**Product:** a six-legged walking and dancing toy robot, for children from five years.

**Who wants it and why**
- Parents and gift buyers want a toy that performs at the flick of a switch, with no phone or pairing.
- Shops want a lively demonstration on a shelf or table top.

**What it does**
- Walks on six legs, twists at the waist and swings two arms.
- Plays songs, and lights its face, its chest and the floor beneath it.
- Takes 0.8 to 1.5 full step cycles a second.

**Size, mass and supply**
- 180 mm tall, and always within a 200 mm circle about its middle.
- With cells: 330 g aimed at, 500 g at most.
- 4.5 V from three AA cells (IEC LR6, up to 14.5 by 50.5 mm). The cell cover opens only with a tool.
- At least 2 hours of dancing on one set.

**Use and abuse**
- Dry rooms, on smooth floors and tables.
- Stays upright on a 10 degree slope.
- A child will hold a leg, the body or an arm while it runs. Nothing may break, and it must dance on afterwards.
- It can be picked up by one arm.
- Toy abuse tests: a 110 N press on the head, and a 67 N pull on anything that a child can grip.

**Business**
- 200,000 a year.
- Factory cost of 9 US dollars at most, without cells, for a shelf price near 30.

**Maker**
- A toy firm with its own assembly lines, toolroom and decorating shop. It buys from the usual regional suppliers of textiles, zinc castings, plastics, wire goods, electronics, rubber, sheet metal, turned parts and packaging.

**Design reasoning**

**What a child and a table do to it**

1. **Design load.** The pieces add up to about 420 g with alkaline cells (an estimate, to be weighed), over the 330 g aim. I therefore work with 4.1 N. Three feet always stand, with 1.4 N each. The head press makes it 114 N, or 38 N a foot.

**One motor for legs, waist and arms**

2. **One motor.** Separate motors for legs, waist and arms would add two of 17 g and 1.5 A of stall current, and spend the cost aim on parts that one gear train replaces. I take one brushed 130-size motor.

3. **Two tripods on two carriers.** The legs stand 60 degrees apart, so a crank for each would need shafts in several directions. Instead, two carriers ("striders") hang on eccentrics and circle without tilting. Each holds the inner ends of three upper links. The throws are 2.8 mm and half a turn apart. Each link is a lever, 21 mm outside its fulcrum and 16.9 mm inside, so a hip moves 2.8 × 21 / 16.9 = 3.5 mm up and down. Lifted feet clear the floor by 6.9 mm. A lower link 13 mm below makes the leg tilt as the upper link slides, and the four side legs also turn on their swivels. Together these give the step.

4. **Spur gears.** A single worm stage of 105:1 at about 35 % efficiency would give 0.675 × 105 × 0.35 = 25 mN m, hardly more than walking needs. Four stages of 32 to 10 teeth, module 0.5, also give 105:1. At 90 % a stage they deliver 46 mN m at 67 rpm, or 1.1 steps a second.

5. **Torque at each axis.**
   - *Cranks:* the standing strider carries 4.1 × 21 / 16.9 = 5.1 N. Lifting takes 5.1 × 2.8 = 14 mN m, sheave friction about 6, waist and arms about 3. That is 23 against 46 mN m.
   - *Waist:* the bearing carries about 8 N, so friction is 8 × 0.2 × 35 mm = 56 mN m. At the roller, 21.8 mm out, this is 2.6 N. On a 5.64 mm throw it asks 15 mN m of the waist crank, whose clutch passes 78.
   - *Shoulders:* an arm of about 15 g at 35 mm needs 5 mN m, or 2 mN m at the crank.
   - *Leg swing, lift and hip:* no drive of their own. A standing foot puts 1.4 × 21 = 29 mN m on its upper link, which the strider holds.

6. **Slip before breakage.** A stalled motor could put 186 mN m on the cranks. A sprung ratchet clutch before them slips at 27 mN m, which is 27 × 3.2 × 0.9 = 78 mN m at the cranks. A second one protects the waist. Each arm sits on a face ratchet under a 23 N spring, and should give at about 3 N on the hand (to be tested).

7. **Waist.** Two more gear stages turn a crank at 6.6 rpm. Its roller runs in an upright track on the leg frame and twists the body 15 degrees each way. At the ends of the swing the clutch can't relieve a twist. There 1 N m puts 46 N on the roller, and 46 × 9.5 mm on the crank's 4.4 mm square gives 31 MPa. So this piece is glass-filled nylon.

**Carrying the weight past the gearbox**

8. **Striders.** They run beside the gearbox, off the robot's middle. The head press pulls 141 N on one strider. On the left, a 3.3 by 10.4 mm plate alone would see 105 MPa, beyond acetal's 65 or so; two ribs bring it to about 40. On the right the waist crank leaves no room for ribs, so the plate is 26 mm wide, at about 42 MPa.

9. **Bearings.** The sheaves rub at only π × 11 × 1.1 = 38 mm/s, so greased plastic bores serve. Ball bearings would only cost money. Most gear pairs are acetal on nylon; the two reduction gears mesh acetal on acetal, and the rear crank gear drives a wheel of its own nylon.

**Cells in the head**

10. The bay is 45.4 by 57.1 mm, 73 mm across its corners. The leg bowl is 51 mm inside and the torso holds the gearbox, so the cells go into the head under a hatch. The price is a centre of mass about 103 mm up (estimate).

**Light, sound and wires**

11. One smoked polycarbonate skin hides the face until lamps shine through a light guide. The main board carries face lamps, sound chip and motor switch. A flasher chip on the floor board changes colours by itself.

12. Thin wire pairs run to six sockets that differ in pitch or poles. The floor lamp's lead passes a curved slot in the waist ring, and two ribs grip it below. A 1.1 A resettable fuse guards the supply.

**Making 200,000 a year**

- *ABS, moulded:* shells, arms, leg frame, leg cores. Most walls are 1.4 to 1.6 mm, with about 1 degree of draft.
- *Polycarbonate, moulded:* visor, light guide, lenses, hands.
- *Acetal and nylon, moulded:* gearbox, gears, eccentrics, striders, swivels, links, levers, lower plate. Cross holes need slides.
- *Steel, cold headed:* 24 pivot pins a robot, or 4.8 million a year, and two crankshafts with a flat and a collar.
- *Others:* stamped stainless contacts, coiled springs, FR4 boards.
- *Bought:* motor, capacitor, speaker, switch, chest lamp, dowel pins, screws, ribbon, cells.

**Assembly and service**

1. Fill the gearbox, with setting pins through both crank gears; close it and draw the pins.
2. Screw it to the waist ring. Pass the nested striders up through the ring and press in the eccentrics, then the waist crank, and fit its roller.
3. Add the leg frame, the six legs and the lower plate with its lamp.
4. Lay the robot in its chest shell, place the shoulder levers and screw on the back.
5. Build the head from the left, plug in the leads, and close the right shell.
6. Fit arms, ratchets, springs and screws; glue the shoulder caps.
7. Insert the cells and close the hatch.

One captive screw opens the hatch, and five screws free the right head shell. The glued caps make the arms hard to replace.

**Check against the brief**

- *Functions:* all provided for, but the boards' circuits aren't in the model yet; loudness and brightness to be tested.
- *Step rate:* met at 4.5 V, with 1.1 a second between 0.8 and 1.5; the rate on run-down cells must be worked out.
- *Height:* met, 180 mm.
- *200 mm circle:* met; the hands reach furthest, under 84 mm from the axis.
- *Mass:* the 330 g aim is missed, at about 420 g; the 500 g limit is met on that estimate. The aim stays open: 90 g must come off the mouldings, or the buyer be asked to take more.
- *Cells and cover:* met; 14.5 mm cells take 44.5 of 45.4 mm across, 50.5 mm ones leave 5.4 mm for the springs, and a screw shuts the hatch.
- *Two hours:* about 1.5 Ah / 0.4 A = 3.8 h; to be tested.
- *Dry rooms:* met; there are no seals. The grip of the hard ABS feet on smooth floors and tables needs a trial.
- *10 degree slope:* the tripod's edge is 29.8 mm from the axis, less about 6 mm of step. That gives 13 degrees for a centred mass, and an estimated 11 as built. To be tested.
- *Held while running:* clutches and ratchets limit the motor, not the child's grip. As 13 N on a foot may yield a strider and 18 N an upper arm, this is missed until both are stronger; then to be tested.
- *Lifted by one arm:* a rib through the upper arm carries it, 4.1 N against about 18 N at yield; to be tested.
- *110 N press:* about 42 MPa in the striders, perhaps 55 at corners, against some 65; to be tested. The waist ring's 1.6 mm ABS deck, which carries the gearbox, has still to be calculated.
- *67 N pull:* missed by calculation. A strider may yield at 13 to 47 N on a foot pulled or pushed radially, until the link's slot stops on its pin. The 9 mm upper arm yields sideways at about 18 N. A downward pull on a foot puts 67 × 37.9 / 16.9 = 150 N on a lobe of the lower plate, 6.5 mm outside its rim. A 3.2 mm lobe of ABS would see 63 MPa, beyond its 40 or so. The lobes are therefore 4.2 mm thick with a rib behind each, and the plate is glass-filled nylon: 37 MPa in the lobe and about 60 in the rib, against some 100. Samples must show whether anything comes off. Before release the striders and the upper arms must be made strong enough for this pull, because a broken one could hurt a child. For the striders, a stop or a spring has to be found that saves them and still leaves the links the travel that walking needs. For the arms, a thicker upper arm isn't enough: 67 N at the hand's tip is 67 × 62.5 = 4190 N mm, or 76 MPa in the hollow 9 mm shoulder journal, so the whole joint has to be worked out. The model still has both in their weaker form.
- *Volume:* moulding, heading and stamping suit 200,000 a year; cavities, cycle times and line capacity are still to be planned.
- *Cost:* not costed, so the 9 dollar limit is open; the parts must be priced before release. One motor, repeated gears, plastic bearings and the shared board serve it.

design.py (build123d, millimetres) builds the pieces and their assembly, and ends with product, the parts list, where each made piece names the folder of its shop programs. Its other words: bodies: what moves as one, the first standing still; joins: how the copies of a body hold; joints: a tree, each at 0 in the pose drawn; holds_by: the pair that keeps a setting, or hand, or load; stops: copies that meet at the end of a range; loops: pins that close a linkage; couples: gears, screws, belts and cables; cables: drawn only; order: each copy with the way it comes from, and how far; show: about six seconds of the product at work; along: threaded on before the wire is fixed; yearly: how many are made in a year; spec: the ratings, loads, sizes and flows of such a product; drives: what moves each axis; tools: tool points with their payload; balances: it walks, flies, swims or balances. Part 1 of 3:

FILE: design.py
"""Six-legged dancing toy robot: one motor walks it on two tripods, twists its waist and swings its arms."""
import functools
import math
from bisect import bisect
from itertools import accumulate

from build123d import *


# Moulding and fastening
WALL = 1.6
DRAFT = 1
FINE_DRAFT = 0.6  # ribs, bores and long posts
PLAY, LEAD_IN = 0.2, 0.3
SCREW_D = 2.2  # thread-forming screws throughout
PILOT, CLEAR, BOSS, WELL = 1.75, 2.5, 4.6, 4.8
SHORT_SCREW, LONG_SCREW = 6.5, 9.5
WASHER_D, WASHER_T, WASHER_SCREW = 7, 0.6, 6  # washer-head screws on the running pivots
PIN_D, PIN_RUN, PIN_SEAT, PINION_BORE = 2, 2.2, 1.97, 1.96  # steel pins, their running holes, and the seats that a knurl bites into
PIN_L, PIN_HEAD = 11.7, 3.4

# Head, about a point on the waist's axis at the height of its ball's centre. Rows: y, half width, bottom, top, half the flat of top and bottom
HEAD_Z, BALL_Y, BALL_R, BALL_DEPTH, BALL_FLAT = 137, 9, 42.2, 41, 5.5
HEAD_ROWS = [(-56, 43.4, -28.6, 25, 16.5), (-47, 43.5, -28.9, 26.3, 16.5), (-37, 43.5, -29.6, 28.7, 15), (-28, 43.3, -31.5, 31.7, 12.5),
             (-18, 43, -35.2, 35.6, 9.5), (-9, 42.7, -38.8, 38.9, 7.5), (0, 42.4, -41.3, 41.3, 6)]
HEAD_FLOOR = -31
FACE_Y, FACE_Z, FACE_TILT = -47, -1.7, 11
VISOR_W, VISOR_H, VISOR_PROUD = 81, 49.4, 0.4
VISOR_T, VISOR_LAP, MASK_T, GUIDE_T = 1.4, 1, 1.4, 1.4
EYE_X, EYE_V, EYE_D, EYE_GAP, STROKE = 19.5, 5, 20, 1.8, 2.2
SMILE_V, SMILE_R, SMILE_TOP = -7, 10.3, -11
BROW_W, BROW_Y, BROW_TOP = 8, (-46.5, -38.3), 31.4  # the block in front of the hatch
HATCH_X, HATCH_FRONT, HATCH_R, HATCH_SCREW_Y, HATCH_SEAT, HATCH_WELL = 26.5, -38, 33, 33, 27, 5.8
CAPTIVE_D, CAPTIVE_L, CAPTIVE_WAIST, CAPTIVE_THREAD, CAPTIVE_PILOT = 2.6, 11, 1.8, 4.8, 2.1  # the hatch's waisted screw
TONGUE_X, TONGUE_W, TONGUE_L, TONGUE_Z = 11, 6, 3, 24.4
DISC_Y, DISC_D, DISC_H, SLOT_L, SLOT_W, SLOT_ANGLE, SLOT_FLOOR = 1, 37, 0.8, 24, 4.6, -45, 37.2
HEAD_SCREWS = [(-40, 17), (-31.5, -22.5), (31, -20), (33.5, 11)]  # y, z
POSTS_MEET = 12  # x at which the screw posts of the two shells meet
TRAY_SCREW = (-8, 19.7)
EAR_Y, EAR_Z, EAR_D, EAR_FACE, EAR_SEAT = -3, -1.8, 37.4, 46.3, 41.8
EAR_PEG, PEG_D = 8, 2.4  # pegs that clock the ring and the cap
CAP_R, CAP_H, CAP_SLOT, CAP_SLOT_ANGLE = 13.8, 6.6, (17, 4.8), 55
FIN = [(8, 14), (22, 32.8), (31, 27), (26, 9), (14, 4)]  # y, z from the ear's centre
FIN_WINDOW = [(17.5, 16.5), (21.5, 21.5), (25, 19), (23.5, 13)]
FIN_X = (40.4, 44)
SPEAKER_Y, GRILLE_PITCH, GRILLE_SLOT = 44, 4, 1.8
SPEAKER_D, SPEAKER_RIM, SPEAKER_H, SPEAKER_RIBS = 28, 1.1, 5, (-10, 0, 10)

# Battery bay for three IEC LR6 (AA) cells
CELL_D, CELL_L, CELL_PITCH, CELL_Y, CELL_Z = 14.3, 50.3, 15, -1.7, 12.2
CELL_WAYS = {1: -1, 0: 1, -1: -1}  # each cell's place across the bay, and the way along y that its plus points
BAY_W, BAY_L, TRAY_TOP, TRAY_DECK, TRAY_FLANGE = 45.4, 57.1, 22.6, 1.3, 29.6
TRAY_RIBS = (-21, 12)
STRIP_T, CONTACT_W, CONTACT_TOP, CONTACT_BARB, TAB_W, TAB_L, DIMPLE_D, DIMPLE_H = 0.3, 11, 5.5, 0.25, 1.6, 4.5, 2.7, 0.6
CONTACT_SLOT, CONTACT_LIP, PIP_GAP = 0.45, 1.15, 6.4  # the lips beside a plus contact let only the pip through
CELL_WIRE, CELL_SPRING_D, CELL_COILS, CELL_SPRING_FREE = 0.5, 5, 4.5, 9.2  # presses a cell of 49.2 with 3.8 N and one of 50.5 with 5.8 N
RIBBON_W, RIBBON_T, RIBBON_TOP = 10, 0.2, 32

# Torso and waist
RING_R, RING_BOTTOM, RING_TOP, DECK_R, DECK_TOP = 38, 64.5, 72.5, 32.5, 74
TORSO_R, TORSO_TOP_R, TORSO_TOP = 34.6, 32, 104.6
NECK_R, NECK_FLANGE = 25.7, 27.2
CHEST = [(25.3, 74), (25.3, 86), (8.5, 101.5)]  # x, z of the window's left half
CHEST_BORDER, CHEST_PROUD, CHEST_GLOW_D = 3, 1.6, 17.4  # the window glows in its round middle
LIGHT_BOX_Y, CHEST_LAMP_Y, CHEST_LAMP_Z = -28.1, -25.1, 87
TORSO_SCREW, TORSO_PEG_Z, TORSO_PEG_D = (30.2, 84), 101.5, 3.6
SWITCH_Y, SWITCH_Z, SWITCH_BODY, SWITCH_LEVER, SWITCH_TRAVEL = 30.8, 92, (11, 5.6, 5), 3, 3
WAIST_SWING, KEEPER_R, KEEPER_ANGLES = 15, 27.5, (-30, -150, 90)

# Arms, about the shoulder's axis. Rows: x or forward distance, radius
SHOULDER_Z, ARM_X, COLLAR_X, COLLAR_D = 98.3, 42.5, 33.3, 18
SHOULDER_IN = [(33.6, 10), (38, 11.6), (42.5, 12.4)]
SHOULDER_OUT = [(42.5, 12.4), (49, 11.7), (53, 8.3)]
FOREARM_DROP, WRIST, CUFF = 10.8, 48.5, 42
FOREARM = [(10, 3.5), (14, 6.6), (22, 9.6), (32, 12), (41, 12.9), (48.5, 11.8)]
UPPER_ARM_D, UPPER_ARM_ANGLE, ARM_SCREW = 9, 36, 29
ARM_REST = 5.2  # the forearm's rise at mid-swing
SPINE_T, SPINE_R, SPINE_ARC, SPINE_FILLET, SPINE_TOP = 3.3, 7.8, 160, 3, 45  # a rib in the inner half, which carries the upper arm and stands into the outer half
HAND_R, HAND_H, HAND_FLANGE, HAND_TURN = 10.5, 9.5, 11.3, 18
FLANGE_DEPTH, FLANGE_T = 4.5, 1.2  # the hand's flange inside the cuff
BARREL_D, BARREL_R, BARREL_TIP = 5.4, 6.4, 14
SHOULDER_CAP_D, SHOULDER_PORT = 15, 14  # the port under the cap
JOURNAL_D, JOURNAL_END, STEM_D, RIB_X, DOWEL_R = 9, 29.8, 6, (26, 27.2), 9.5
ARM_STOP, LUG_R, LUG_X, LUG_SLOT = 20, 7, 31.6, 7.6  # lugs on the arm, which meet their slot in the torso so many degrees each way
STEM_FLATS, STEM_END, RATCHET_D, RATCHET_X, RATCHET_TOOTH, RATCHET_FLANK = 4.4, 46.8, 13.6, (35.2, 39), 0.8, 40  # the arm's detent
FLATS_END = RATCHET_X[1] - 0.5  # the stem's flats end inside the ratchet, so that the spring bears on the ratchet alone
ARM_WIRE, ARM_SPRING_D, ARM_COILS, ARM_SPRING_FREE = 0.9, 6.8, 4, 10.6  # 23 N on the ratchet, which gives at about 3 N on the hand

# Gearbox. Axes lie along x; places are y, z
MODULE, WHEEL_TEETH, PINION_TEETH, PINION_SHIFT, BACKLASH = 0.5, 32, 10, 0.3, 0.06
CENTRES, WHEEL_W, GEAR_W, LAYER, FIRST_LAYER = 10.7, 2.4, 5.8, 3, 8.9
CASE_X, CASE_Y, CASE_TOP, CASE_RIM, GEAR_PIN, BEARING_X = 12.2, 20.6, 138.2, 1.4, 12, (6.1, 7)
CASE_SCREWS = [(-13.5, 83), (13.6, 110), (-13, 128)]
FOOT_Y, FOOT_Z = 23.6, 80
THROW, SHEAVE_D, SHEAVE_PLAY, CRANK_JOURNAL = 2.8, 11, 0.14, 5
SHAFT_D, SHAFT_FLAT, SHAFT_L, SHAFT_COLLAR, TIMING_R, TIMING_D = 2.4, 2, 25, (3.4, 1.2), 4.9, 1.6
CRANK_Y = CENTRES * math.sin(math.pi * 13 / (WHEEL_TEETH + PINION_TEETH))  # 13 pitches apart, so that both cranks stand alike
ARM_THROW, ARM_PHASE, ARM_PIN, ARM_PIN_L, ARM_PIN_X = 2.6, 52, 2.5, 12, 13.3  # the pin ends just short of the torso's rib, which keeps it in its eccentric
STRIDER_X, SHEAVE_END, LEVER_X, KEEPER_RIB_X = (12.4, 15.7), 15.9, (17.3, 20.5), (17.45, 18.6)
LEFT_UPRIGHT, LEFT_RIB, LEFT_RIB_X, RIGHT_UPRIGHT = (2, 12.4), 2.8, 19.6, 13  # y of the left strider's channel, and half the right one's plate
WAIST_AXIS, WAIST_ROLLER_R, WAIST_ROLLER, WAIST_PIN, WAIST_SQUARE, WAIST_SOCKET = (0, 84.4), 21.8, (6.6, 3.6), 3.8, 4.4, 5.2
WAIST_JOURNAL, WAIST_STUB, WAIST_STUB_X, WAIST_SHANK, WAIST_WEB, WAIST_PIN_X = 8.4, 3.6, (-2.7, 0.5), 5.4, (16.1, 18.6), (19.1, 23.5)
TRACK_X, TRACK_W, TRACK_BACK, TRACK_TOP, TRACK_SCREW, TRACK_FOOT = (20.4, 26.6), 12, 24.9, 90.8, (29.6, 5), 7.6  # the upright in which the waist crank's roller runs
MOTOR_D, MOTOR_FLATS, MOTOR_L, MOTOR_FRONT, MOTOR_SHAFT, MOTOR_TAB = 20.1, 15.1, 25, 1.4, 9, 6.6  # 130-size can
PINION_POCKET = (7.6, 0.7)  # across and deep: end room for the motor's shaft and pinion
GATE_SINK, STUB_GATE_D, CLUTCH_GATE_W, CLUTCH_GATE_R = 0.5, 2, 1.6, 2.4  # hollows and a flat that keep a gate's vestige off a seat or a thrust face
CLUTCH_R, CLUTCH_WEB, CLUTCH_NOTCHES, CLUTCH_TOOTH, CLUTCH_ARM, CLUTCH_ARC = 6, 0.9, 12, 0.35, 1.3, 88
CLUTCH_GATE_ANGLE = 60 - CLUTCH_ARC  # midway between two spokes
CLUTCH_RAMPS = (55, 15)  # steep where the motor pulls the arms, flat the other way, in which they would wedge

# Leg frame and links; r is measured from the waist's axis
LEGS = 6
SWIVEL_R, FULCRUM_R, FULCRUM_Z, LINK_GAP = 28.5, 33, 55.5, 13
LINK_L, LINK_W, LINK_H, LINK_END, CHEEK = 21, 7, 8, 3, 2
POST_R, POST_D, EYE_H, SLOT_TRAVEL = 16.3, 3.9, 5, (-3.4, 3.9)  # the striders' posts and the links' eyes
SPIDER_T, SPIDER_RIB = (2.5, 2.9), (3, 7.5)  # the left and the right spider, and the ribs under the left one
FRAME_Z, FRAME_TOP, BOWL_R, BOWL_KNEE, BOWL_FOOT_R, BOWL_Z = 63.3, 65.1, 27, 50, 17.5, 41
PILLAR_R, PILLAR_D, PILLAR_Z, FLUTE_D, FLUTE_ANGLE, FLUTE_TOP = 20, 5.2, 31, 4.4, 37, 59
PIVOT_D, PIVOT_TOP, LOWER_PIVOT_D, PIVOT_CONE, PIVOT_FUNNEL = 3.6, 70.4, 4.6, 2.2, 0.7
SWIVEL_Z, SWIVEL_WINDOWS = (30.2, 63.2), [(37.2, 47.8), (49.8, 60.9)]
PLATE_R, PLATE_BOTTOM, PLATE_TOP, LOBE_W, LOBE_T, LOBE_RIB = 22, 24.5, 30, 9, 4.2, 3
LENS_R, LENS_H, LENS_FACETS, LAMP_SCREW_Y = 12, 6, 12, 16.5

# Leg, about its upper pivot: x across, y up along the leg, z outward
LEG_LEAN, LEG_WALL, LEG_CROWN, LEG_BACK = 15, 1.4, 4, -10.6
LEG_PROFILE = [(8.8, -13), (8, -4), (6.7, 2.5), (3.2, 7.4), (-3, 10.3), (-13, 11), (-25, 10.3), (-35, 8.5), (-44, 5.1), (-51, 0), (-55.5, -6.5), (-58, -13)]
LEG_WIDTHS = [(12, 11.6), (-5, 12.1), (-20, 11.6), (-35, 10.2), (-44, 8.6), (-53, 5.6)]  # y, half width
LEG_SIDE = [(-49.3, 15), (-49.8, -8.5), (-44, LEG_BACK), (-1, LEG_BACK), (1.6, -9), (2.2, -4.2), (12, -0.8), (12, 15)]  # y, z
GROOVE_Y, GROOVE_W, ENGRAVE = -33.4, 2, 0.5
CHEVRON_Y, CHEVRON_PITCH, CHEVRON_X, CHEVRON_RISE, CHEVRON_W = -43.3, 4.6, 5.6, 4.6, 1.5
SHIELD = [(7, -3.5), (6.3, -17.5), (2, -27)]
SHIELD_BAND, SHIELD_PROUD, SHIELD_PEGS = 2.3, 1, [(-5.3, -6), (5.3, -6), (0, -25.8)]
CORE_Z, CORE_SCREW_Y, CORE_PEG_Y, SHIN_DEPTH = -5, -30, -39, (8, 3)
TIP_TOP, TIP_R, SOLE_R = -50, 5.5, 11

# Boards
BOARD_T, MAIN_BOARD, BOARD_SCREW_X, BOARD_V, BOARD_DEPTH = 1.2, (72, 28), 32.5, -2, 12
LAMP_BOARD, BOARD_HOLE, LAMP_SOCKET = (14, 39), 2.4, (2.4, -8.5)
# x, v and pitch of the sockets on the main board's back: all on the side that is open until the right shell goes on, and no two alike
SOCKETS = {"supply": (-29.5, -9.6, 2.5), "switch": (-19.5, -9.6, 2), "motor": (-25.5, -3.3, 2), "floor lamp": (-18, -3.3, 1.5), "speaker": (-29.5, 5.6, 1.25), "chest lamp": (-31, 10.4, 1.5)}
WIRE_D, LEAD_ANGLE, LEAD_HOLE = 0.9, 30, (7.5, 6.6)  # the floor lamp's lead leaves the bowl by a hole that its plug passes


def sin(degrees):
    return math.sin(math.radians(degrees))


def cos(degrees):
    return math.cos(math.radians(degrees))


def tan(degrees):
    return math.tan(math.radians(degrees))


def around(angle, r, z=0):
    """A point r from the waist's axis; angle 0 is the front, 90 the robot's left."""
    return Vector(r * sin(angle), -r * cos(angle), z)


def next_axis(axis, angle):
    return (axis[0] + CENTRES * cos(angle), axis[1] + CENTRES * sin(angle))


def between_axes(a, b):
    """The axis that meshes with both a and b, to the left of the line from a to b."""
    span, heading = math.dist(a, b), math.degrees(math.atan2(b[1] - a[1], b[0] - a[0]))
    return next_axis(a, heading + math.degrees(math.acos(span / 2 / CENTRES)))


FRONT_CRANK, REAR_CRANK = (-CRANK_Y, SHOULDER_Z), (CRANK_Y, SHOULDER_Z)
CLUTCH_AXIS = between_axes(FRONT_CRANK, REAR_CRANK)
SECOND_AXIS = next_axis(CLUTCH_AXIS, 125)
FIRST_AXIS = next_axis(SECOND_AXIS, 25)
MOTOR_AXIS = next_axis(FIRST_AXIS, 90)
IDLER_AXIS = between_axes(REAR_CRANK, WAIST_AXIS)
PINNED_GEARS = [(FIRST_AXIS, 0), (SECOND_AXIS, 1), (CLUTCH_AXIS, 2), (IDLER_AXIS, 4)]  # axis, layer
STAGE = WHEEL_TEETH / PINION_TEETH
WAIST_THROW = WAIST_ROLLER_R * sin(WAIST_SWING)
INNER_L = math.hypot(FULCRUM_R - POST_R, THROW)  # from an upper link's fulcrum to its eye
LIFT = math.degrees(math.asin(THROW / INNER_L))
FORK_IN = LINK_W / 2 + PLAY
FORK_OUT = FORK_IN + CHEEK
PIN_PROFILE = [(0, -PIN_L), (PIN_D / 2 - 0.25, -PIN_L), (PIN_D / 2, 0.4 - PIN_L), (PIN_D / 2, 0), (PIN_HEAD / 2, 0), (PIN_HEAD / 2, 0.5), (PIN_HEAD / 2 - 0.3, 0.8), (0, 0.8)]
NECK_Z = HEAD_Z + HEAD_FLOOR
TRAY_FLOOR = CELL_Z - CELL_D / 2
FACE = Plane((0, FACE_Y, FACE_Z), x_dir=(1, 0, 0), z_dir=(0, -cos(FACE_TILT), -sin(FACE_TILT)))
MASK_FRONT = -WALL - VISOR_T
MASK_BACK = MASK_FRONT - MASK_T
HEAD_PLACE = Pos(0, 0, HEAD_Z)
EAR_PLACE = Pos(0, EAR_Y, EAR_Z)
LOWER_PIVOT = (-LINK_GAP * cos(LEG_LEAN), -LINK_GAP * sin(LEG_LEAN))  # y, z in the leg
SOLE_Y = (SOLE_R - FULCRUM_Z + LINK_L * sin(LIFT) - CORE_Z * sin(LEG_LEAN)) / cos(LEG_LEAN)
POST_END = EYE_H / 2 + PLAY / 2
STRIDER_RISE = SPIDER_T[0] + 2 * THROW + 0.3  # the right spider passes over the left one
CELL_SPRING_L = BAY_L - CELL_L - 2 * STRIP_T - DIMPLE_H
ARM_SPRING_L = STEM_END - RATCHET_X[1]
X, Y, Z = Vector(1, 0, 0), Vector(0, 1, 0), Vector(0, 0, 1)
FOREARM_AXIS = Axis((ARM_X, 0, -FOREARM_DROP), -Y)
FOREARM_PLANE = Plane(FOREARM_AXIS.position, x_dir=-Y, z_dir=X + Z)
CUT, KEEP = Mode.SUBTRACT, Mode.INTERSECT


# Features that many pieces share

def rod(at, way, d, length, draft=0):
    """A round body from at along way, which narrows by its draft."""
    place = Plane(at, z_dir=way)
    return Solid.make_cone(d / 2, d / 2 - length * tan(draft), length, place) if draft else Solid.make_cylinder(d / 2, length, place)


def peg(at, way, d, length, draft=DRAFT):
    add(rod(at, way, d, length, draft))


def bore(at, way, d, depth, draft=0):
    add(rod(at, way, d, depth, draft), mode=CUT)


def pilot(at, way, depth):
    """The hole in which a screw forms its thread."""
    bore(at, way, PILOT, depth, FINE_DRAFT)


def lead_in(at, way, d):
    """The chamfer at the mouth of a bore."""
    bore(at, way, d + 2 * LEAD_IN, LEAD_IN + 0.1, 45)


def nose(at, way, d):
    """The chamfer at the end of a journal, whose end face lies at at and looks along way."""
    add(rod(at, -way, d + 1, LEAD_IN + 0.1) - rod(at, -way, d - 2 * LEAD_IN, LEAD_IN + 0.1, -45), mode=CUT)


def outline(points, radius=0, inset=0):
    with BuildSketch() as sketch:
        with BuildLine():
            Polyline(*points, close=True)
        make_face()
        if inset:
            offset(amount=-inset, kind=Kind.INTERSECTION)
        if radius:
            fillet(sketch.vertices(), radius)
    return sketch.face()


def oblong(u, v, radius=0):
    return outline([(u[0], v[0]), (u[1], v[0]), (u[1], v[1]), (u[0], v[1])], radius)


def mirrored(points):
    return [*points, *[(-u, v) for u, v in reversed(points) if u]]


def prism(face, plane, start, end, draft=0):
    """An outline drawn on plane, from level start to level end; it narrows by its draft on the way."""
    first = face.outer_wire()
    if not draft:
        return Solid.extrude(plane.offset(start) * face, plane.z_dir * (end - start))
    last = first.offset_2d(-abs(end - start) * tan(draft), Kind.INTERSECTION)
    return Solid.make_loft([plane.offset(start) * first, plane.offset(end) * last], ruled=True)


def pad(face, plane, start, end, draft=0, mode=Mode.ADD):
    add(prism(face, plane, start, end, draft), mode=mode)


def pad_both(face, plane, middle, start, end, draft=DRAFT):
    """A pad that is drafted both ways from the parting at middle."""
    pad(face, plane, middle, start, draft)
    pad(face, plane, middle, end, draft)


def turned(points, plane=Plane.XZ, axis=Axis.Z):
    return Solid.revolve(plane * outline(points), 360, axis)


def curved(points, plane, axis):
    """A smooth body of revolution through points (along the axis, radius), with flat ends."""
    with BuildSketch() as sketch:
        with BuildLine():
            Spline(*points)
            Polyline(points[-1], (points[-1][0], 0), (points[0][0], 0), points[0])
        make_face()
    return Solid.revolve(plane * sketch.face(), 360, axis)


def dome(r, high):
    """Half an ellipsoid that stands on the origin."""
    with BuildSketch(Plane.XZ) as section:
        with BuildLine():
            EllipticalCenterArc((0, 0), r, high, start_angle=0, arc_size=90)
            Polyline((0, high), (0, 0), (r, 0))
        make_face()
    return Solid.revolve(section.sketch.face(), 360, Axis.Z).rotate(Axis.Z, 90)


def inside_of(points, wall):
    """The points of a curve, moved by wall to the right of its run."""
    moved = []
    for k, (u, v) in enumerate(points):
        a, b = points[max(k - 1, 0)], points[min(k + 1, len(points) - 1)]
        run = math.dist(a, b)
        moved.append((u + wall * (b[1] - a[1]) / run, v - wall * (b[0] - a[0]) / run))
    return moved


def stadium(length, width, at=(0, 0), angle=0):
    with BuildSketch() as sketch:
        with Locations(at):
            SlotOverall(length, width, rotation=angle)
    return sketch.face()


def disc(d, at=(0, 0)):
    return Face(Wire.make_circle(d / 2, Plane((*at, 0))))


def square(size, angle=0):
    return oblong((-size / 2, size / 2), (-size / 2, size / 2), 0.4).rotate(Axis.Z, angle)


def flatted(d, across, both=False):
    """A round section with a flat toward x, or with two."""
    with BuildSketch() as sketch:
        Circle(d / 2)
        with Locations((0 if both else (across - d) / 2 - 0.5, 0)):
            Rectangle(across if both else across + 1, 2 * d, mode=KEEP)
    return sketch.face()


def coil(d, wire, length):
    """A compression spring as it is fitted."""
    with BuildPart() as spring:
        peg((0, 0, 0), Z, d, length, 0)
        bore((0, 0, 0), Z, d - 2 * wire, length)
    return spring.part


# The skins

def head_section(y, half, bottom, top, flat):
    """The head's outline at y: round ends with a slightly crowned top and bottom between them."""
    turns = [k / 2 - 80 for k in range(721)]
    fine = [Vector(flat * math.tanh(6 * cos(a)) + (half - flat) * cos(a), y, (top + bottom) / 2 + (top - bottom) / 2 * sin(a)) for a in turns]
    run = [0, *accumulate((b - a).length for a, b in zip(fine, fine[1:]))]
    spots = [(bisect(run, s := run[-1] * k / 28) - 1, s) for k in range(28)]
    points = [fine[i] + (fine[i + 1] - fine[i]) * ((s - run[i]) / (run[i + 1] - run[i])) for i, s in spots]
    return Wire([Edge.make_spline(points, periodic=True, parameters=list(range(29)))])


@functools.cache
def head_body(inset=0):
    """The head's skin, or what lies inset under it: a visor tube that swells into a ball."""
    rows = []
    for k, (y, half, bottom, top, flat) in enumerate(HEAD_ROWS):
        a, b = HEAD_ROWS[max(k - 1, 0)], HEAD_ROWS[min(k + 1, len(HEAD_ROWS) - 1)]
        steep = [inset * math.hypot(1, (b[i] - a[i]) / (b[0] - a[0])) for i in (1, 2, 3)]
        rows.append((y, half - steep[0], bottom + steep[1], top - steep[2], flat))
    r = BALL_R - inset
    rows += [(BALL_Y + (BALL_DEPTH - inset) * sin(a), r * cos(a), -r * cos(a), r * cos(a), BALL_FLAT * cos(a) ** 2) for a in range(0, 89, 11)]
    return Solid.make_loft([head_section(*row) for row in rows])


def torso_cone(inset=0):
    """The torso's flank, or what lies inset under it, run on past both ends."""
    slope = (TORSO_R - TORSO_TOP_R) / (TORSO_TOP - RING_TOP)
    return Solid.make_cone(TORSO_R + 5 * slope - inset, TORSO_TOP_R - 5 * slope - inset, TORSO_TOP - RING_TOP + 10, Plane((0, 0, RING_TOP - 5), x_dir=(0, 1, 0)))


def arm_bodies(inset=0):
    """Shoulder barrel, upper arm and forearm, or what lies inset under their skin."""
    with BuildSketch() as barrel:
        with BuildLine():
            ends = [(SHOULDER_IN[0][0] + inset, SHOULDER_IN[0][1] - inset * 0.7), (SHOULDER_OUT[-1][0] - inset, SHOULDER_OUT[-1][1] - inset * 0.6)]
            ThreePointArc(ends[0], *[(x, r - inset) for x, r in SHOULDER_IN[1:]])
            Spline(*[(x, r - inset) for x, r in SHOULDER_OUT[:2]], ends[1], tangents=[(1, -0.03), (0.45, -1)])
            Polyline(ends[1], (ends[1][0], 0), (ends[0][0], 0), ends[0])
        make_face()
    rows = inside_of(FOREARM, inset)
    rows[0], rows[-1] = (FOREARM[0][0] + inset, FOREARM[0][1] - inset * 0.4), (WRIST - inset * 0.75, rows[-1][1] + inset * 0.3)
    way = Vector(0, -cos(UPPER_ARM_ANGLE), -sin(UPPER_ARM_ANGLE))
    upper = Solid.make_cylinder(UPPER_ARM_D / 2 - inset, 14, Plane(X * ARM_X + way * 7, x_dir=X, z_dir=way))
    return [Solid.revolve(barrel.face(), 360, Axis.X).rotate(Axis.X, 180), upper, curved(rows, FOREARM_PLANE, FOREARM_AXIS)]


@functools.cache
def leg_crown(inset=0):
    """The leg shell's front and cap, crowned across."""
    sections = []
    for x, drop in ((-14, 9), (-7, 1.6), (0, 0), (7, 1.6), (14, 9)):
        points = [(y - drop * max(y + 13, 0) / 22, z - LEG_CROWN * (x / 14) ** 2 * (z + 13) / 24) for y, z in LEG_PROFILE]
        points = [Vector(x * (1 - inset / 20), y, z) for y, z in inside_of(points[::-1], inset)]
        points[0].Z = points[-1].Z = -13 - inset
        sections.append(Wire([Edge.make_spline(points, parameters=list(range(len(points)))), Edge.make_line(points[-1], points[0])]))
    return Solid.make_loft(sections)


@functools.cache
def leg_body(inset=0):
    """The crown between the two cheeks, which lean in by 3 degrees."""
    sections = []
    for z in (-16, 16):
        right, left = ([Vector(side * (half - inset - (z - LEG_BACK) * tan(3)), y, z) for y, half in LEG_WIDTHS] for side in (1, -1))
        right[-1].Y = left[-1].Y = right[-1].Y - inset
        sections.append(Wire([Edge.make_spline(right), Edge.make_line(right[-1], left[-1]), Edge.make_spline(left[::-1]), Edge.make_line(left[0], right[0])]))
    return (leg_crown(inset) & Solid.make_loft(sections, ruled=True)).solid()


def leg_angle(k):
    return 360 / LEGS * k


def leg_place(k):
    """Where leg k hangs: the even legs stand and the odd ones are lifted."""
    rise = LIFT if k % 2 else -LIFT
    return Rot(0, 0, leg_angle(k)) * Pos(0, -FULCRUM_R - LINK_L * cos(rise), FULCRUM_Z + LINK_L * sin(rise)) * Rot(90 - LEG_LEAN, 0, 0)


def arm_crank(side):
    """The pin that works an arm, from its crankshaft, as y and z."""
    return (side * ARM_THROW * sin(ARM_PHASE), side * ARM_THROW * cos(ARM_PHASE))


def arm_swing(side):
    return math.degrees(math.atan2(arm_crank(side)[1], CRANK_Y - arm_crank(side)[0]))


# Head

def head_form(inset=0):
    """The head between its leaning face and its floor, or what lies inset under these. Both are drafted toward the left."""
    floor = HEAD_FLOOR + inset
    below = outline([(-60, floor - 60 * tan(FINE_DRAFT)), (60, floor + 60 * tan(FINE_DRAFT)), (60, -60), (-60, -60)])
    face = Plane(FACE.origin + X * (VISOR_W / 2 + VISOR_LAP), x_dir=X - FACE.z_dir * tan(FINE_DRAFT), z_dir=FACE.z_dir + X * tan(FINE_DRAFT))
    return (head_body(inset) - prism(oblong((-110, 20), (-60, 60)), face, -inset, 30) - prism(below, Plane.XZ, -70, 70)).solid()


def hatch_outline(gap=0):
    """Seen from above: straight sides, a round back, and a front with the shells' draft."""
    x, r = HATCH_X - gap, HATCH_R - gap
    back, front = BALL_Y + math.sqrt(r * r - x * x), HATCH_FRONT + gap
    with BuildSketch() as sketch:
        with BuildLine():
            Polyline((x, back), (x, front + x * tan(DRAFT)), (0, front), (-x, front + x * tan(DRAFT)), (-x, back))
            ThreePointArc((-x, back), (0, BALL_Y + r), (x, back))
        make_face()
    return sketch.face()


def head_openings():
    """What is cut through both shells: visor, neck with its key, hatch and speaker grille."""
    slots = [(k * GRILLE_PITCH, math.sqrt(11 ** 2 - (k * GRILLE_PITCH) ** 2)) for k in range(-2, 3)]
    grille = [outline(mirrored([(0, z - GRILLE_SLOT / 2), (half, z - GRILLE_SLOT / 2 + 0.15), (half, z + GRILLE_SLOT / 2 - 0.15), (0, z + GRILLE_SLOT / 2)])) for z, half in slots]
    return [prism(stadium(VISOR_W + PLAY, VISOR_H + PLAY), FACE, -WALL - 0.5, 5),
            rod((0, 0, HEAD_FLOOR - 15), Z, 2 * (NECK_R + PLAY), 18),
            prism(oblong((-2.2, 2.2), (NECK_R - 1, NECK_FLANGE + 0.5)), Plane.XY, HEAD_FLOOR - 15, HEAD_FLOOR + 3),
            prism(hatch_outline(), Plane.XY, 16, 60),
            *[prism(slot, Plane.XZ, -SPEAKER_Y - 0.5, -65) for slot in grille]]


def head_wells():
    """The screw wells of the right shell, drawn on the left like the shell itself."""
    floors = [(-POSTS_MEET + WALL, spot) for spot in HEAD_SCREWS] + [(TRAY_FLANGE + 2.5 + WALL, TRAY_SCREW)]
    return [rod((x, *spot), X, WELL, 65, -FINE_DRAFT) for x, spot in floors]


def head_shell(right):
    skin = head_form()
    with BuildPart() as brow:
        pad(oblong((-BROW_W / 2, BROW_W / 2), BROW_Y, 1.2), Plane.XY, 25.2, BROW_TOP, 3)
        chamfer(brow.edges().group_by(Axis.Z)[-1], 0.5)
    with BuildPart() as outside:
        add(skin)
        fillet(outside.faces().sort_by(Axis(FACE.origin, FACE.z_dir))[-1].edges(), 1.2)
        add(brow.part)
        add(head_form(WALL), mode=CUT)
        split(bisect_by=Plane.YZ)
    with BuildPart() as posts:
        for spot in HEAD_SCREWS:
            if right:
                peg((-POSTS_MEET - 1, *spot), X, WELL + 2.4, 60, -FINE_DRAFT)
            else:
                peg((POSTS_MEET, *spot), X, BOSS, 36, -FINE_DRAFT)
                nose((POSTS_MEET, *spot), -X, BOSS)
        if right:
            peg((TRAY_FLANGE + 2.5, *TRAY_SCREW), X, WELL + 2.4, 12, -FINE_DRAFT)
        add(head_body(WALL / 2), mode=KEEP)
    with BuildPart() as shell:
        pad(oblong((SPEAKER_Y - 0.2, SPEAKER_Y + 1.4), (-22, 22)), Plane.YZ, 21, 0, FINE_DRAFT)  # the baffle, which shuts the speaker's front off from its back
        bore((0, SPEAKER_Y - 1, 0), Y, SPEAKER_D - 3.2, 3)
        for z in SPEAKER_RIBS:  # slotted for the speaker's rim
            pad(oblong((SPEAKER_Y - SPEAKER_RIM - 1.4, 52), (z - 0.75, z + 0.75)), Plane.YZ, 26, math.sqrt((SPEAKER_D / 2 - 1.2) ** 2 - (abs(z) - 0.75) ** 2), FINE_DRAFT)
        bore((0, SPEAKER_Y, 0), -Y, SPEAKER_D + PLAY, SPEAKER_RIM + 0.1)
        for y in TRAY_RIBS:  # carry the battery tray
            pad(oblong((y - 0.8, y + 0.8), (8, 34)), Plane.YZ, 44, HATCH_X + 1.1, FINE_DRAFT)
        pad(oblong((-40, 40), (TRAY_TOP - TRAY_DECK - 0.1, TRAY_TOP + 0.1)), Plane.YZ, 0, TRAY_FLANGE + PLAY, mode=CUT)
        pad(oblong((-10, 10), (MASK_BACK - 1.4, MASK_BACK - 0.02)), Plane(FACE.origin, x_dir=FACE.y_dir, z_dir=X), 44, 37.5, FINE_DRAFT)  # behind the mask
        peg((44, EAR_Y, EAR_Z), -X, 9, 44 - EAR_SEAT + 2)
        add(head_body(WALL / 2), mode=KEEP)
        add(outside.part)
        add(head_openings(), mode=CUT)
        add(posts.part)
        bore((EAR_SEAT, EAR_Y, EAR_Z), X, 8.6, 3)
        bore((36, EAR_Y, EAR_Z), X, CLEAR, 10)
        bore((36, EAR_Y, EAR_Z - EAR_PEG), X, PEG_D + PLAY, 10)
        if right:
            add(head_wells(), mode=CUT)
            bore((TRAY_FLANGE, *TRAY_SCREW), X, CLEAR, 6)
        for spot in HEAD_SCREWS:
            if right:
                bore((-POSTS_MEET, *spot), -X, BOSS + PLAY, 2)
                bore((-POSTS_MEET, *spot), X, CLEAR, 3)
            else:
                pilot((POSTS_MEET, *spot), X, 10)
    return shell.part


def make_head_left():
    return head_shell(right=False)


def make_head_right():
    return mirror(head_shell(right=True), Plane.YZ)


def make_hatch():
    with BuildPart() as crown:  # the raised disc and the groove round it
        peg((0, DISC_Y, 25), Z, DISC_D, 20, 2)
        add(head_body(-DISC_H), mode=KEEP)
        add(head_body(WALL / 2), mode=CUT)
    with BuildPart() as groove:
        peg((0, DISC_Y, 25), Z, DISC_D + 1.2, 20, 0)
        add(head_body(ENGRAVE), mode=CUT)
    with BuildPart() as under:
        for x in (-BAY_W / 2 - WALL / 2, BAY_W / 2 + WALL / 2):  # ribs that stand on the tray's walls
            pad(oblong((x - 0.7, x + 0.7), (CELL_Y - 25, CELL_Y + 22)), Plane.XY, 42, TRAY_TOP, FINE_DRAFT)
        for y in (CELL_Y - 17, CELL_Y + 17):  # and ribs that keep the cells down
            pad(oblong((-BAY_W / 2 + 2.5, BAY_W / 2 - 2.5), (y - 0.7, y + 0.7)), Plane.XY, 42, CELL_Z + CELL_D / 2 + 0.5, FINE_DRAFT)
        pad(stadium(SLOT_L + 3, SLOT_W + 3, (0, DISC_Y), SLOT_ANGLE), Plane.XY, 43, SLOT_FLOOR - 1.3, 2)
        peg((0, HATCH_SCREW_Y, HATCH_SEAT), Z, HATCH_WELL + 2.4, 12, -DRAFT)
        for x in (-TONGUE_X, TONGUE_X):
            pad(oblong((x - TONGUE_W / 2, x + TONGUE_W / 2), (HATCH_FRONT, HATCH_FRONT + 2)), Plane.XY, TONGUE_Z, 30, -FINE_DRAFT)
        pad(hatch_outline(PLAY), Plane.XY, 16, 50, mode=KEEP)
        add(head_body(WALL * 0.7), mode=KEEP)
    with BuildPart() as tongues:  # these hook under the shells
        for x in (-TONGUE_X, TONGUE_X):
            pad(oblong((x - TONGUE_W / 2 + 0.2, x + TONGUE_W / 2 - 0.2), (HATCH_FRONT - TONGUE_L, HATCH_FRONT + 1.5)), Plane.XY, TONGUE_Z, TONGUE_Z + 1.3)
    with BuildPart() as hatch:
        pad(hatch_outline(PLAY), Plane.XY, 16, 50)
        add(head_body(), mode=KEEP)
        add(head_body(WALL), mode=CUT)
        add(groove.part, mode=CUT)
        add([crown.part, under.part, tongues.part])
        pad(stadium(SLOT_L + 0.6, SLOT_W + 0.6, (0, DISC_Y), SLOT_ANGLE), Plane.XY, 45, SLOT_FLOOR, 3, CUT)
        bore((0, HATCH_SCREW_Y, HATCH_SEAT + WALL), Z, HATCH_WELL, 15, -DRAFT)
        bore((0, HATCH_SCREW_Y, HATCH_SEAT - 1), Z, CAPTIVE_PILOT, 4)  # smaller than the screw's thread, which keeps the screw in the hatch
    return hatch.part


def face_strokes(extra=0):
    """Two split rings and a smile."""
    with BuildSketch() as strokes:
        with Locations((-EYE_X, EYE_V), (EYE_X, EYE_V)):
            Circle(EYE_D / 2 + extra)
            Circle(EYE_D / 2 - STROKE - extra, mode=CUT)
            Rectangle(EYE_D + 2, EYE_GAP - 2 * extra, mode=CUT)
    with BuildSketch() as smile:
        with Locations((0, SMILE_V)):
            Circle(SMILE_R + extra)
            Circle(SMILE_R - STROKE - extra, mode=CUT)
        with Locations((0, SMILE_TOP + extra)):
            Rectangle(3 * SMILE_R, 2 * SMILE_R, align=(Align.CENTER, Align.MIN), mode=CUT)
    return [*strokes.faces(), *smile.faces()]


def make_visor():
    """One smoked skin, which hides the face until it is lit."""
    with BuildPart() as visor:
        pad(stadium(VISOR_W, VISOR_H), Plane.XY, -WALL, VISOR_PROUD)
        fillet(visor.edges().group_by(Axis.Z)[-1], 1.5)
        pad(stadium(VISOR_W + 2 * VISOR_LAP, VISOR_H), Plane.XY, MASK_FRONT, -WALL)
        pad(stadium(VISOR_W - 3.2, VISOR_H - 3.2), Plane.XY, MASK_FRONT, VISOR_PROUD - VISOR_T, 3, CUT)
    return visor.part


def make_face_mask():
    """Keeps the lamps' light from the smoked visor, and carries the main board."""
    with BuildPart() as mask:
        pad(stadium(VISOR_W + 2 * VISOR_LAP, VISOR_H), Plane.XY, MASK_FRONT, MASK_BACK)
        pad(stadium(VISOR_W - 3.6, VISOR_H - 3.6), Plane.XY, MASK_FRONT, MASK_FRONT + 0.8)  # centres it in the visor
        for stroke in face_strokes(0.15):
            pad(stroke, Plane.XY, MASK_BACK, 0, mode=CUT)
        for x in (-BOARD_SCREW_X, BOARD_SCREW_X):
            peg((x, BOARD_V, -BOARD_DEPTH), Z, BOSS, BOARD_DEPTH + MASK_BACK, -FINE_DRAFT)
            pilot((x, BOARD_V, -BOARD_DEPTH), Z, 7)
    return mask.part


def make_light_guide():
    with BuildPart() as guide:
        pad(outline(mirrored([(12, -20), (36.5, -8), (36.5, 6), (28, 16.5)]), 4), Plane.XY, MASK_BACK, MASK_BACK - GUIDE_T)
        for stroke in face_strokes():
            pad(stroke, Plane.XY, MASK_BACK, VISOR_PROUD - VISOR_T - PLAY, FINE_DRAFT)
        for x in (-BOARD_SCREW_X, BOARD_SCREW_X):  # sleeves, by which the board holds it against the mask
            peg((x, BOARD_V, MASK_BACK - GUIDE_T), -Z, BOSS + 2.8, BOARD_DEPTH + MASK_BACK - GUIDE_T - 0.1)
            bore((x, BOARD_V, MASK_BACK), -Z, BOSS + 0.45, 10, FINE_DRAFT)
    return guide.part


def cap_peg():
    return (EAR_PEG * cos(CAP_SLOT_ANGLE), EAR_PEG * sin(CAP_SLOT_ANGLE))


def ear_ring(fin):
    """A left ear's ring, about the ear's axis; its skirt follows the head."""
    r = EAR_D / 2
    with BuildPart() as ring:
        if fin:
            pad(outline(FIN, 1), Plane.YZ, *FIN_X, 2)
            chamfer(ring.edges().group_by(Axis.X)[-1], 0.6)
            pad(outline(FIN_WINDOW, 0.5), Plane.YZ, FIN_X[1], FIN_X[0], 2, CUT)
        add(turned([(30, 0), (30, r + 0.2), (EAR_FACE - 1.2, r - 0.1), (EAR_FACE, r - 1.4), (EAR_FACE, 0)], Plane.XY, Axis.X))
        bore((30, 0, 0), X, EAR_D - 2.6, EAR_FACE - WALL - 30, DRAFT)
        add(EAR_PLACE.inverse() * head_body(-0.15), mode=CUT)
        peg((EAR_FACE - WALL, 0, 0), -X, 8, EAR_FACE - WALL - EAR_SEAT)
        peg((EAR_FACE - WALL, 0, -EAR_PEG), -X, PEG_D, 4.5, FINE_DRAFT)
        bore((EAR_FACE, 0, 0), -X, BOSS + 0.4, EAR_FACE - EAR_SEAT - 1.4, DRAFT)
        bore((EAR_SEAT, 0, 0), X, CLEAR, 3)
        bore((EAR_FACE, *cap_peg()), -X, PEG_D + PLAY, WALL)
    return ring.part


def make_ear_left():
    return ear_ring(fin=True)


def make_ear_right():
    return mirror(ear_ring(fin=False), Plane.YZ)


def make_ear_cap():
    reach = EAR_FACE - EAR_SEAT - 1.4
    with BuildPart() as slot:
        pad(stadium(*CAP_SLOT), Plane.XY, 2, 8)
        pad(stadium(*[size - 2 for size in CAP_SLOT]), Plane.XY, 2, 8, mode=CUT)  # a groove round an island
        with BuildSketch(Plane.XZ):
            Ellipse(CAP_R - 0.6, CAP_H - 0.6)
        extrude(amount=CAP_SLOT[1], both=True, mode=CUT)
    with BuildPart() as cap:
        add(dome(CAP_R, CAP_H))
        add(dome(CAP_R - WALL, CAP_H - WALL), mode=CUT)
        add(slot.part, mode=CUT)
        split(bisect_by=Plane.XY.offset(CAP_H - 0.01), keep=Keep.BOTTOM)
        peg((0, 0, -reach), Z, BOSS, reach + 5.4, -FINE_DRAFT)
        peg((EAR_PEG, 0, 4.2), -Z, PEG_D, 4.2 + WALL, FINE_DRAFT)
        pilot((0, 0, -reach), Z, 7.4)
    return cap.part


def contact_places():
    """Middle and width of the two contacts on the bay's front wall; the back wall has the same, turned half round."""
    return [(CELL_PITCH, CONTACT_W), (-CELL_PITCH / 2, CONTACT_W + CELL_PITCH)]


def deck_outline(gap=0):
    """The tray's deck: it lies under the hatch's seam, and reaches on under the tongues."""
    x, r, front = HATCH_X + 0.8 - gap, HATCH_R - 0.9 - gap, HATCH_FRONT - TONGUE_L - 2.3 + gap
    back = BALL_Y + math.sqrt(r * r - x * x)
    with BuildSketch() as sketch:
        with BuildLine():
            Polyline((x, back), (x, front + 4.5), (x - 9, front), (9 - x, front), (-x, front + 4.5), (-x, back))
            ThreePointArc((-x, back), (0, BALL_Y + r), (x, back))
        make_face()
    return sketch.face()


def contact_lips(end):
    """The lips on one end wall, behind which its two contacts are pushed down; as u, v from that wall's middle."""
    plus = [-end * k * CELL_PITCH for k, way in CELL_WAYS.items() if way == end]
    back, face, lips = CONTACT_SLOT, CONTACT_SLOT + CONTACT_LIP, []
    for middle, wide in contact_places():
        for way in (-1, 1):
            edge, dimple = middle + way * (wide / 2 + CONTACT_BARB - 0.1), middle + way * (wide - CONTACT_W) / 2
            tip = dimple + way * PIP_GAP / 2 if dimple in plus else edge - way * 1.5
            lips.append([(edge, -0.5), (edge + way * 2.4, -0.5), (edge + way * 2.4, face), (tip, face), (tip, back), (edge, back)])
    return lips


def make_battery_tray():
    """A closed box under the hatch: the bay, a deck round it and a skirt up to the shells."""
    floor, high, under, bay = TRAY_FLOOR, TRAY_TOP - TRAY_FLOOR, TRAY_TOP - TRAY_DECK, Plane((0, CELL_Y, 0))
    x, y = BAY_W / 2 + high * tan(FINE_DRAFT), BAY_L / 2 + high * tan(FINE_DRAFT)
    lug_y, lug_z = TRAY_SCREW
    with BuildPart() as deck:
        pad(deck_outline(), Plane.XY, under, 40, FINE_DRAFT)
        pad(deck_outline(1.5), Plane.XY, TRAY_TOP, 40, -FINE_DRAFT, CUT)
        add(head_body(WALL + PLAY), mode=KEEP)
    with BuildPart() as tray:
        pad(oblong((-x - WALL, x + WALL), (-y - WALL, y + WALL), 2), bay, under, floor - WALL, FINE_DRAFT)
        add(deck.part)
        pad(oblong((-TRAY_FLANGE, TRAY_FLANGE), (TRAY_RIBS[0] - 3, TRAY_RIBS[1] + 3), 2), Plane.XY, under, TRAY_TOP)
        lug = outline([(lug_y + u, z) for u, z in mirrored([(BOSS / 2 - 0.1, lug_z - BOSS / 2), (BOSS / 2, under), (BOSS / 2 - 0.05, TRAY_TOP)])])
        pad(lug, Plane.YZ, -x, -TRAY_FLANGE - 2.5)
        pad_both(disc(CAPTIVE_D + 3, (0, HATCH_SCREW_Y)), Plane.XY, under, HATCH_SEAT + WALL - CAPTIVE_L - 1.9, HATCH_SEAT)
        pad(oblong((-x, x), (-y, y)), bay, TRAY_TOP, floor, FINE_DRAFT, CUT)
        for end in (-1, 1):
            pad(oblong((end * CELL_PITCH / 2 - 0.7, end * CELL_PITCH / 2 + 0.7), (-20, 20)), bay, floor, floor + 3)  # between the cells
            wall = Plane((0, CELL_Y + end * BAY_L / 2, 0), x_dir=(-end, 0, 0), z_dir=Z)
            for lip in contact_lips(end):
                pad(outline(lip), wall, floor, CELL_Z + 3, 0.5)
            tab = CELL_PITCH - CONTACT_W / 2 + 2
            pad(oblong((tab - 0.3, tab + TAB_W + 0.3), (0, CONTACT_SLOT)), wall, floor, floor - WALL, mode=CUT)
        for k, way in CELL_WAYS.items():  # plus and minus marks
            for end, angle in ((way, 0), (way, 90), (-way, 0)):
                pad(stadium(6, 1.2, (k * CELL_PITCH, end * 18), angle), bay, floor, floor - 0.3, mode=CUT)
        run = (-RIBBON_W / 2 - 0.5, RIBBON_W / 2 + 0.5)  # the ribbon's bed, and the slot that it is threaded through
        pad(oblong((-BAY_W / 2, BAY_W / 2), run), bay, floor + 4, floor - RIBBON_T - 0.1, mode=CUT)
        pad(oblong((-BAY_W / 2, 1.2 - BAY_W / 2), run), bay, floor, floor - WALL, mode=CUT)
        pilot((-TRAY_FLANGE - 2.5, *TRAY_SCREW), X, 6.5)
        bore((0, HATCH_SCREW_Y, HATCH_SEAT), -Z, CAPTIVE_D + 0.3, CAPTIVE_L - CAPTIVE_THREAD - WALL, FINE_DRAFT)
        bore((0, HATCH_SCREW_Y, HATCH_SEAT), -Z, CAPTIVE_PILOT + 0.1, CAPTIVE_L - WALL + 0.8, FINE_DRAFT)
    return tray.part


def dimples(cells):
    return [(cells - 1) * CELL_PITCH / 2 - k * CELL_PITCH for k in range(cells)]


def contact_plate(cells):
    """A contact's barbed outline, about the cell's axis. A single one has a solder tab."""
    x, low = (CONTACT_W + (cells - 1) * CELL_PITCH) / 2, -CELL_D / 2
    tab = [(x - 2, low), (x - 2, low - TAB_L), (x - 2 - TAB_W, low - TAB_L), (x - 2 - TAB_W, low)] if cells == 1 else []
    return [*mirrored([(-x, low), (-x, low + 0.6), (-x - CONTACT_BARB, low + 1.6), (-x, low + 1.7), (-x, CONTACT_TOP)]), *tab]


def contact(cells):
    """Each dimple meets a cell's pip, or centres a spring."""
    foot = DIMPLE_D + 2 * DIMPLE_H
    with BuildPart() as strip:
        pad(outline(contact_plate(cells)), Plane.XY, 0, STRIP_T)
        for x in dimples(cells):
            peg((x, 0, STRIP_T), Z, foot, DIMPLE_H, 45)
            bore((x, 0, 0), Z, foot, DIMPLE_H, 45)
    return strip.part


def make_end_contact():
    return contact(1)


def make_bridge_contact():
    return contact(2)


def make_cell_spring():
    return coil(CELL_SPRING_D, CELL_WIRE, CELL_SPRING_L)


def make_main_board():
    with BuildPart() as board:
        pad(oblong((-MAIN_BOARD[0] / 2, MAIN_BOARD[0] / 2), (-MAIN_BOARD[1] / 2, MAIN_BOARD[1] / 2), 3), Plane.XY, 0, BOARD_T)
        for x in (-BOARD_SCREW_X, BOARD_SCREW_X):
            bore((x, 0, 0), Z, BOARD_HOLE, BOARD_T)
    return board.part


# Torso and arms

def chest_prism(inset=0, start=20, end=45):
    return prism(outline(mirrored(CHEST), max(2.6 - inset * 0.6, 0.6), inset), Plane.XZ, start, end)


def light_box(wall=0):
    """The room behind the chest's window, or the wall round it."""
    return rod((0, LIGHT_BOX_Y + wall, CHEST_LAMP_Z), -Y, CHEST_GLOW_D + 2 * wall - 0.6, 8, -3)

def torso_section():
    return [(TORSO_R - WALL / 2, RING_TOP), (TORSO_R, RING_TOP + 0.06), (TORSO_TOP_R + 0.1, TORSO_TOP - 1.2), (TORSO_TOP_R - 1, TORSO_TOP), (NECK_R, NECK_Z), (NECK_R, NECK_Z + 1.95), (NECK_FLANGE, NECK_Z + 2.05),
            (NECK_FLANGE, NECK_Z + 3.2), (NECK_R - 1.5, NECK_Z + 3.4), (NECK_R - 1.5, NECK_Z - 1.3), (TORSO_TOP_R - 1.5, TORSO_TOP - WALL), (TORSO_R - WALL, RING_TOP + 0.06)]


def torso_shell(way):
    """The front (way -1) or the back (1): a half cone with the neck's collar and half of each shoulder's bearing."""
    depth, run = -way, (SWITCH_LEVER + SWITCH_TRAVEL) / 2 + 0.5  # levels of Plane.XZ run toward the front
    with BuildPart() as collars:
        for side in (-1, 1):
            add(turned([(side * x, r) for x, r in ((COLLAR_X - 3, 0), (COLLAR_X - 3, COLLAR_D / 2), (COLLAR_X - 0.2, COLLAR_D / 2), (COLLAR_X + 0.15, 0))],
                       Plane.XZ.shift_origin(Z * SHOULDER_Z), Axis(Z * SHOULDER_Z, X)))
        add(torso_cone(WALL / 2) & Solid.make_box(80, 80, TORSO_TOP - 1, Plane((-40, -40, 0))), mode=CUT)
        pad(outline(mirrored([(0, NECK_Z - PLAY), (10, NECK_Z - PLAY - 0.2), (10, NECK_Z + 3)])), Plane.YZ, -40, 40, mode=CUT)  # clears the head
    with BuildPart() as shell:
        if way < 0:  # the floor of the chest's pocket, and the white box in which its lamp shines
            add(chest_prism(CHEST_BORDER - 2.3))
            add(torso_cone(2.7), mode=CUT)
            add(light_box(1.2))
            peg((0, CHEST_LAMP_Y - 1, CHEST_LAMP_Z), -Y, 6, 1, -DRAFT)
        for side in (-1, 1):
            pad(oblong(sorted(side * x for x in RIB_X), (TRACK_TOP + 1.6, TORSO_TOP - 0.6)), Plane.XZ, 0, depth * 22, -FINE_DRAFT)  # carries a shoulder's lever
            pad(oblong(sorted((side * (JOURNAL_END + PLAY), side * COLLAR_X)), (SHOULDER_Z - 6, SHOULDER_Z + 5.4)), Plane.XZ, 0, depth * 11, -FINE_DRAFT)  # takes a pull on the arm
            peg((side * TORSO_SCREW[0], 0, TORSO_SCREW[1]), way * Y, WELL + 2 if way > 0 else BOSS, 22, -FINE_DRAFT)
        peg((0, way * (CASE_Y - WALL), TORSO_PEG_Z), way * Y, TORSO_PEG_D, 15, -FINE_DRAFT)  # enters the gearbox
        for start, end, top in ((CASE_Y + 0.4, NECK_R - 0.7, NECK_Z + 1), (NECK_R - 0.7, TORSO_TOP_R - 2, TORSO_TOP)):  # and is braced to the neck
            pad(oblong((-0.7, 0.7), (TORSO_PEG_Z, top)), Plane.XZ, depth * end, depth * start, FINE_DRAFT)
        if way > 0:
            for side in (-1, 1):  # these keep the rear eccentrics on their shaft
                pad(oblong(sorted(side * x for x in KEEPER_RIB_X), (SHOULDER_Z - 3.5, SHOULDER_Z + 3.5)), Plane.XZ, -4.4, -27, -FINE_DRAFT)
            long, wide, _ = SWITCH_BODY
            pad(oblong((-long / 2 - 1.4, long / 2 + 1.4), (SWITCH_Z - wide / 2 - 1.4, SWITCH_Z + wide / 2 + 1.4)), Plane.XZ, -SWITCH_Y + 3, -36, -DRAFT)
        add(torso_cone(WALL * 0.7), mode=KEEP)
        add([turned(torso_section()), collars.part])
        if way > 0:
            pad(oblong((-2, 2), (NECK_R - 1, NECK_FLANGE)), Plane.XY, NECK_Z - 0.5, NECK_Z + 2.5)  # keys the head
            pad(oblong((-long / 2 - 0.1, long / 2 + 0.1), (SWITCH_Z - wide / 2 - 0.1, SWITCH_Z + wide / 2 + 0.1)), Plane.XZ, -SWITCH_Y, -SWITCH_Y + 4, -DRAFT, CUT)
            pad(oblong((-run, run), (SWITCH_Z - SWITCH_LEVER / 2 - 0.5, SWITCH_Z + SWITCH_LEVER / 2 + 0.5), 0.5), Plane.XZ, -SWITCH_Y + 1, -40, mode=CUT)
            for side in (-1, 1):
                bore((side * TORSO_SCREW[0], WALL, TORSO_SCREW[1]), Y, WELL, 25, -DRAFT)
                pad(oblong(sorted((side * TORSO_SCREW[0], side * RING_R)), (TORSO_SCREW[1] - 1.8, TORSO_SCREW[1] + 1.8)), Plane.XZ, -4.2, -25, -DRAFT, CUT)  # blunts the well's edge
        else:
            add([chest_prism(CHEST_BORDER - 1.1) - torso_cone(1.45), light_box()], mode=CUT)
            bore((0, CHEST_LAMP_Y, CHEST_LAMP_Z), -Y, 3.15, 5)
        split(bisect_by=Plane.XZ, keep=Keep.TOP if way < 0 else Keep.BOTTOM)
        for side in (-1, 1):
            bore((0, 0, SHOULDER_Z), side * X, STEM_D + PLAY, JOURNAL_END)
            bore((side * JOURNAL_END, 0, SHOULDER_Z), side * X, JOURNAL_D + PLAY, 10)
            slot = mirrored([(0, LUG_SLOT / 2), (LUG_R + 0.5, LUG_SLOT / 2 - 0.1), (LUG_R + 0.5, 0.1 - LUG_SLOT / 2), (0, -LUG_SLOT / 2)])
            pad(outline([(y, SHOULDER_Z + z) for y, z in slot]), Plane.YZ, side * (LUG_X - PLAY), side * ARM_X, mode=CUT)  # stops the arm
            bore((side * TORSO_SCREW[0], 0, TORSO_SCREW[1]), way * Y, CLEAR if way > 0 else PILOT, 6.5, FINE_DRAFT)
    return shell.part


def make_torso_front():
    return torso_shell(-1)


def make_torso_back():
    return torso_shell(1)


def make_chest_surround():
    with BuildPart() as border:
        add(chest_prism())
        add(torso_cone(-CHEST_PROUD), mode=KEEP)
        add(torso_cone(-0.05), mode=CUT)
    with BuildPart() as recess:
        add(chest_prism(CHEST_BORDER))
        add(torso_cone(0.3), mode=CUT)
    with BuildPart() as surround:
        add(chest_prism(CHEST_BORDER - 1))
        add(torso_cone(-0.5), mode=KEEP)
        add(torso_cone(1.4), mode=CUT)
        add(border.part)
        add([recess.part, light_box()], mode=CUT)
    return surround.part


def make_chest_lens():
    """Polished in front; its back is frosted, and spreads the lamp's light."""
    with BuildPart() as lens:
        add(chest_prism(CHEST_BORDER + 0.1))
        add(torso_cone(-1), mode=KEEP)
        add(torso_cone(0.25), mode=CUT)
    return lens.part


def arc_slot(r, width, middle, swing):
    with BuildSketch() as sketch:
        SlotArc(CenterArc((0, 0), r, middle - 90 - swing, 2 * swing), width)
    return sketch.face()


def make_waist_ring():
    under, step = DECK_TOP - WALL, RING_TOP - WALL
    with BuildPart() as ring:
        add(turned([(0, DECK_TOP), (DECK_R, DECK_TOP), (DECK_R + 0.3, RING_TOP), (RING_R - 1, RING_TOP), (RING_R - 0.15, RING_TOP - 0.9), (RING_R, RING_BOTTOM), (RING_R - 1.5, RING_BOTTOM),
                    (RING_R - 1.75, step), (DECK_R - 1.2, step), (DECK_R - 1.6, under), (0, under)]))
        for side in (-1, 1):
            peg((0, side * FOOT_Y, FOOT_Z), -Z, BOSS + 0.2, FOOT_Z - DECK_TOP, -DRAFT)  # the gearbox stands on these
            pilot((0, side * FOOT_Y, FOOT_Z), -Z, 8)
            x, y = sorted((side * (STRIDER_X[0] - PLAY), side * (STRIDER_X[1] + 0.15))), CRANK_Y + SHEAVE_D / 2 + 2.5
            pad(oblong(x, (-y, y), 0.5), Plane.XY, under, DECK_TOP, mode=CUT)  # guides a strider
        pad(oblong((STRIDER_X[1] - 1, LEFT_RIB_X + 0.15), (LEFT_UPRIGHT[0] - THROW - 0.6, LEFT_UPRIGHT[1] + THROW + 0.6), 0.5), Plane.XY, under, DECK_TOP, mode=CUT)
        for angle in KEEPER_ANGLES:
            pad(arc_slot(KEEPER_R, BOSS + 0.6, angle, WAIST_SWING + 0.5), Plane.XY, under, DECK_TOP, mode=CUT)
        pad(arc_slot(sum(TRACK_X) / 2, 7, -90, WAIST_SWING + 11), Plane.XY, under, DECK_TOP, mode=CUT)
        pad(arc_slot(26.6, 5, LEAD_ANGLE - 6, 10), Plane.XY, under, DECK_TOP, mode=CUT)  # passes the floor lamp's plug
    return ring.part


def arm_dowel():
    return (DOWEL_R * cos(45), DOWEL_R * sin(45))


def ratchet_teeth(plane, reach):
    """Four ridges on plane, which the arm carries and its ratchet takes."""
    foot = 0.3 + (RATCHET_TOOTH + 0.3) / tan(RATCHET_FLANK)
    ridge = outline(mirrored([(0.3, RATCHET_TOOTH), (foot, -0.3)]))
    return [plane * prism(ridge, Plane.YZ, 3.6, reach).rotate(Axis.Z, angle) for angle in range(0, 360, 90)]


def arm_lugs():
    """Their flanks lie flat on the slot's faces at the end of the arm's travel."""
    flank = [(d, (LUG_SLOT / 2 - d * sin(ARM_STOP)) / cos(ARM_STOP)) for d in (0, LUG_R)]
    return outline(mirrored([*flank, *[(d, -half) for d, half in reversed(flank)]])).rotate(Axis.Z, ARM_REST)


def wrist_bore():
    """The seat of the hand's flange, between a bulkhead and the cuff."""
    back = WRIST - FLANGE_DEPTH - 0.1
    points = [(back - 2, 0), (back - 2, HAND_R - 1), (back - 0.1, HAND_R - 1), (back, HAND_FLANGE + 0.1), (back + FLANGE_T + PLAY, HAND_FLANGE + 0.1),
              (back + FLANGE_T + PLAY + 0.05, HAND_R + 0.1), (WRIST + 15, HAND_R + 0.1), (WRIST + 15, 0)]
    return turned(points, FOREARM_PLANE, FOREARM_AXIS)
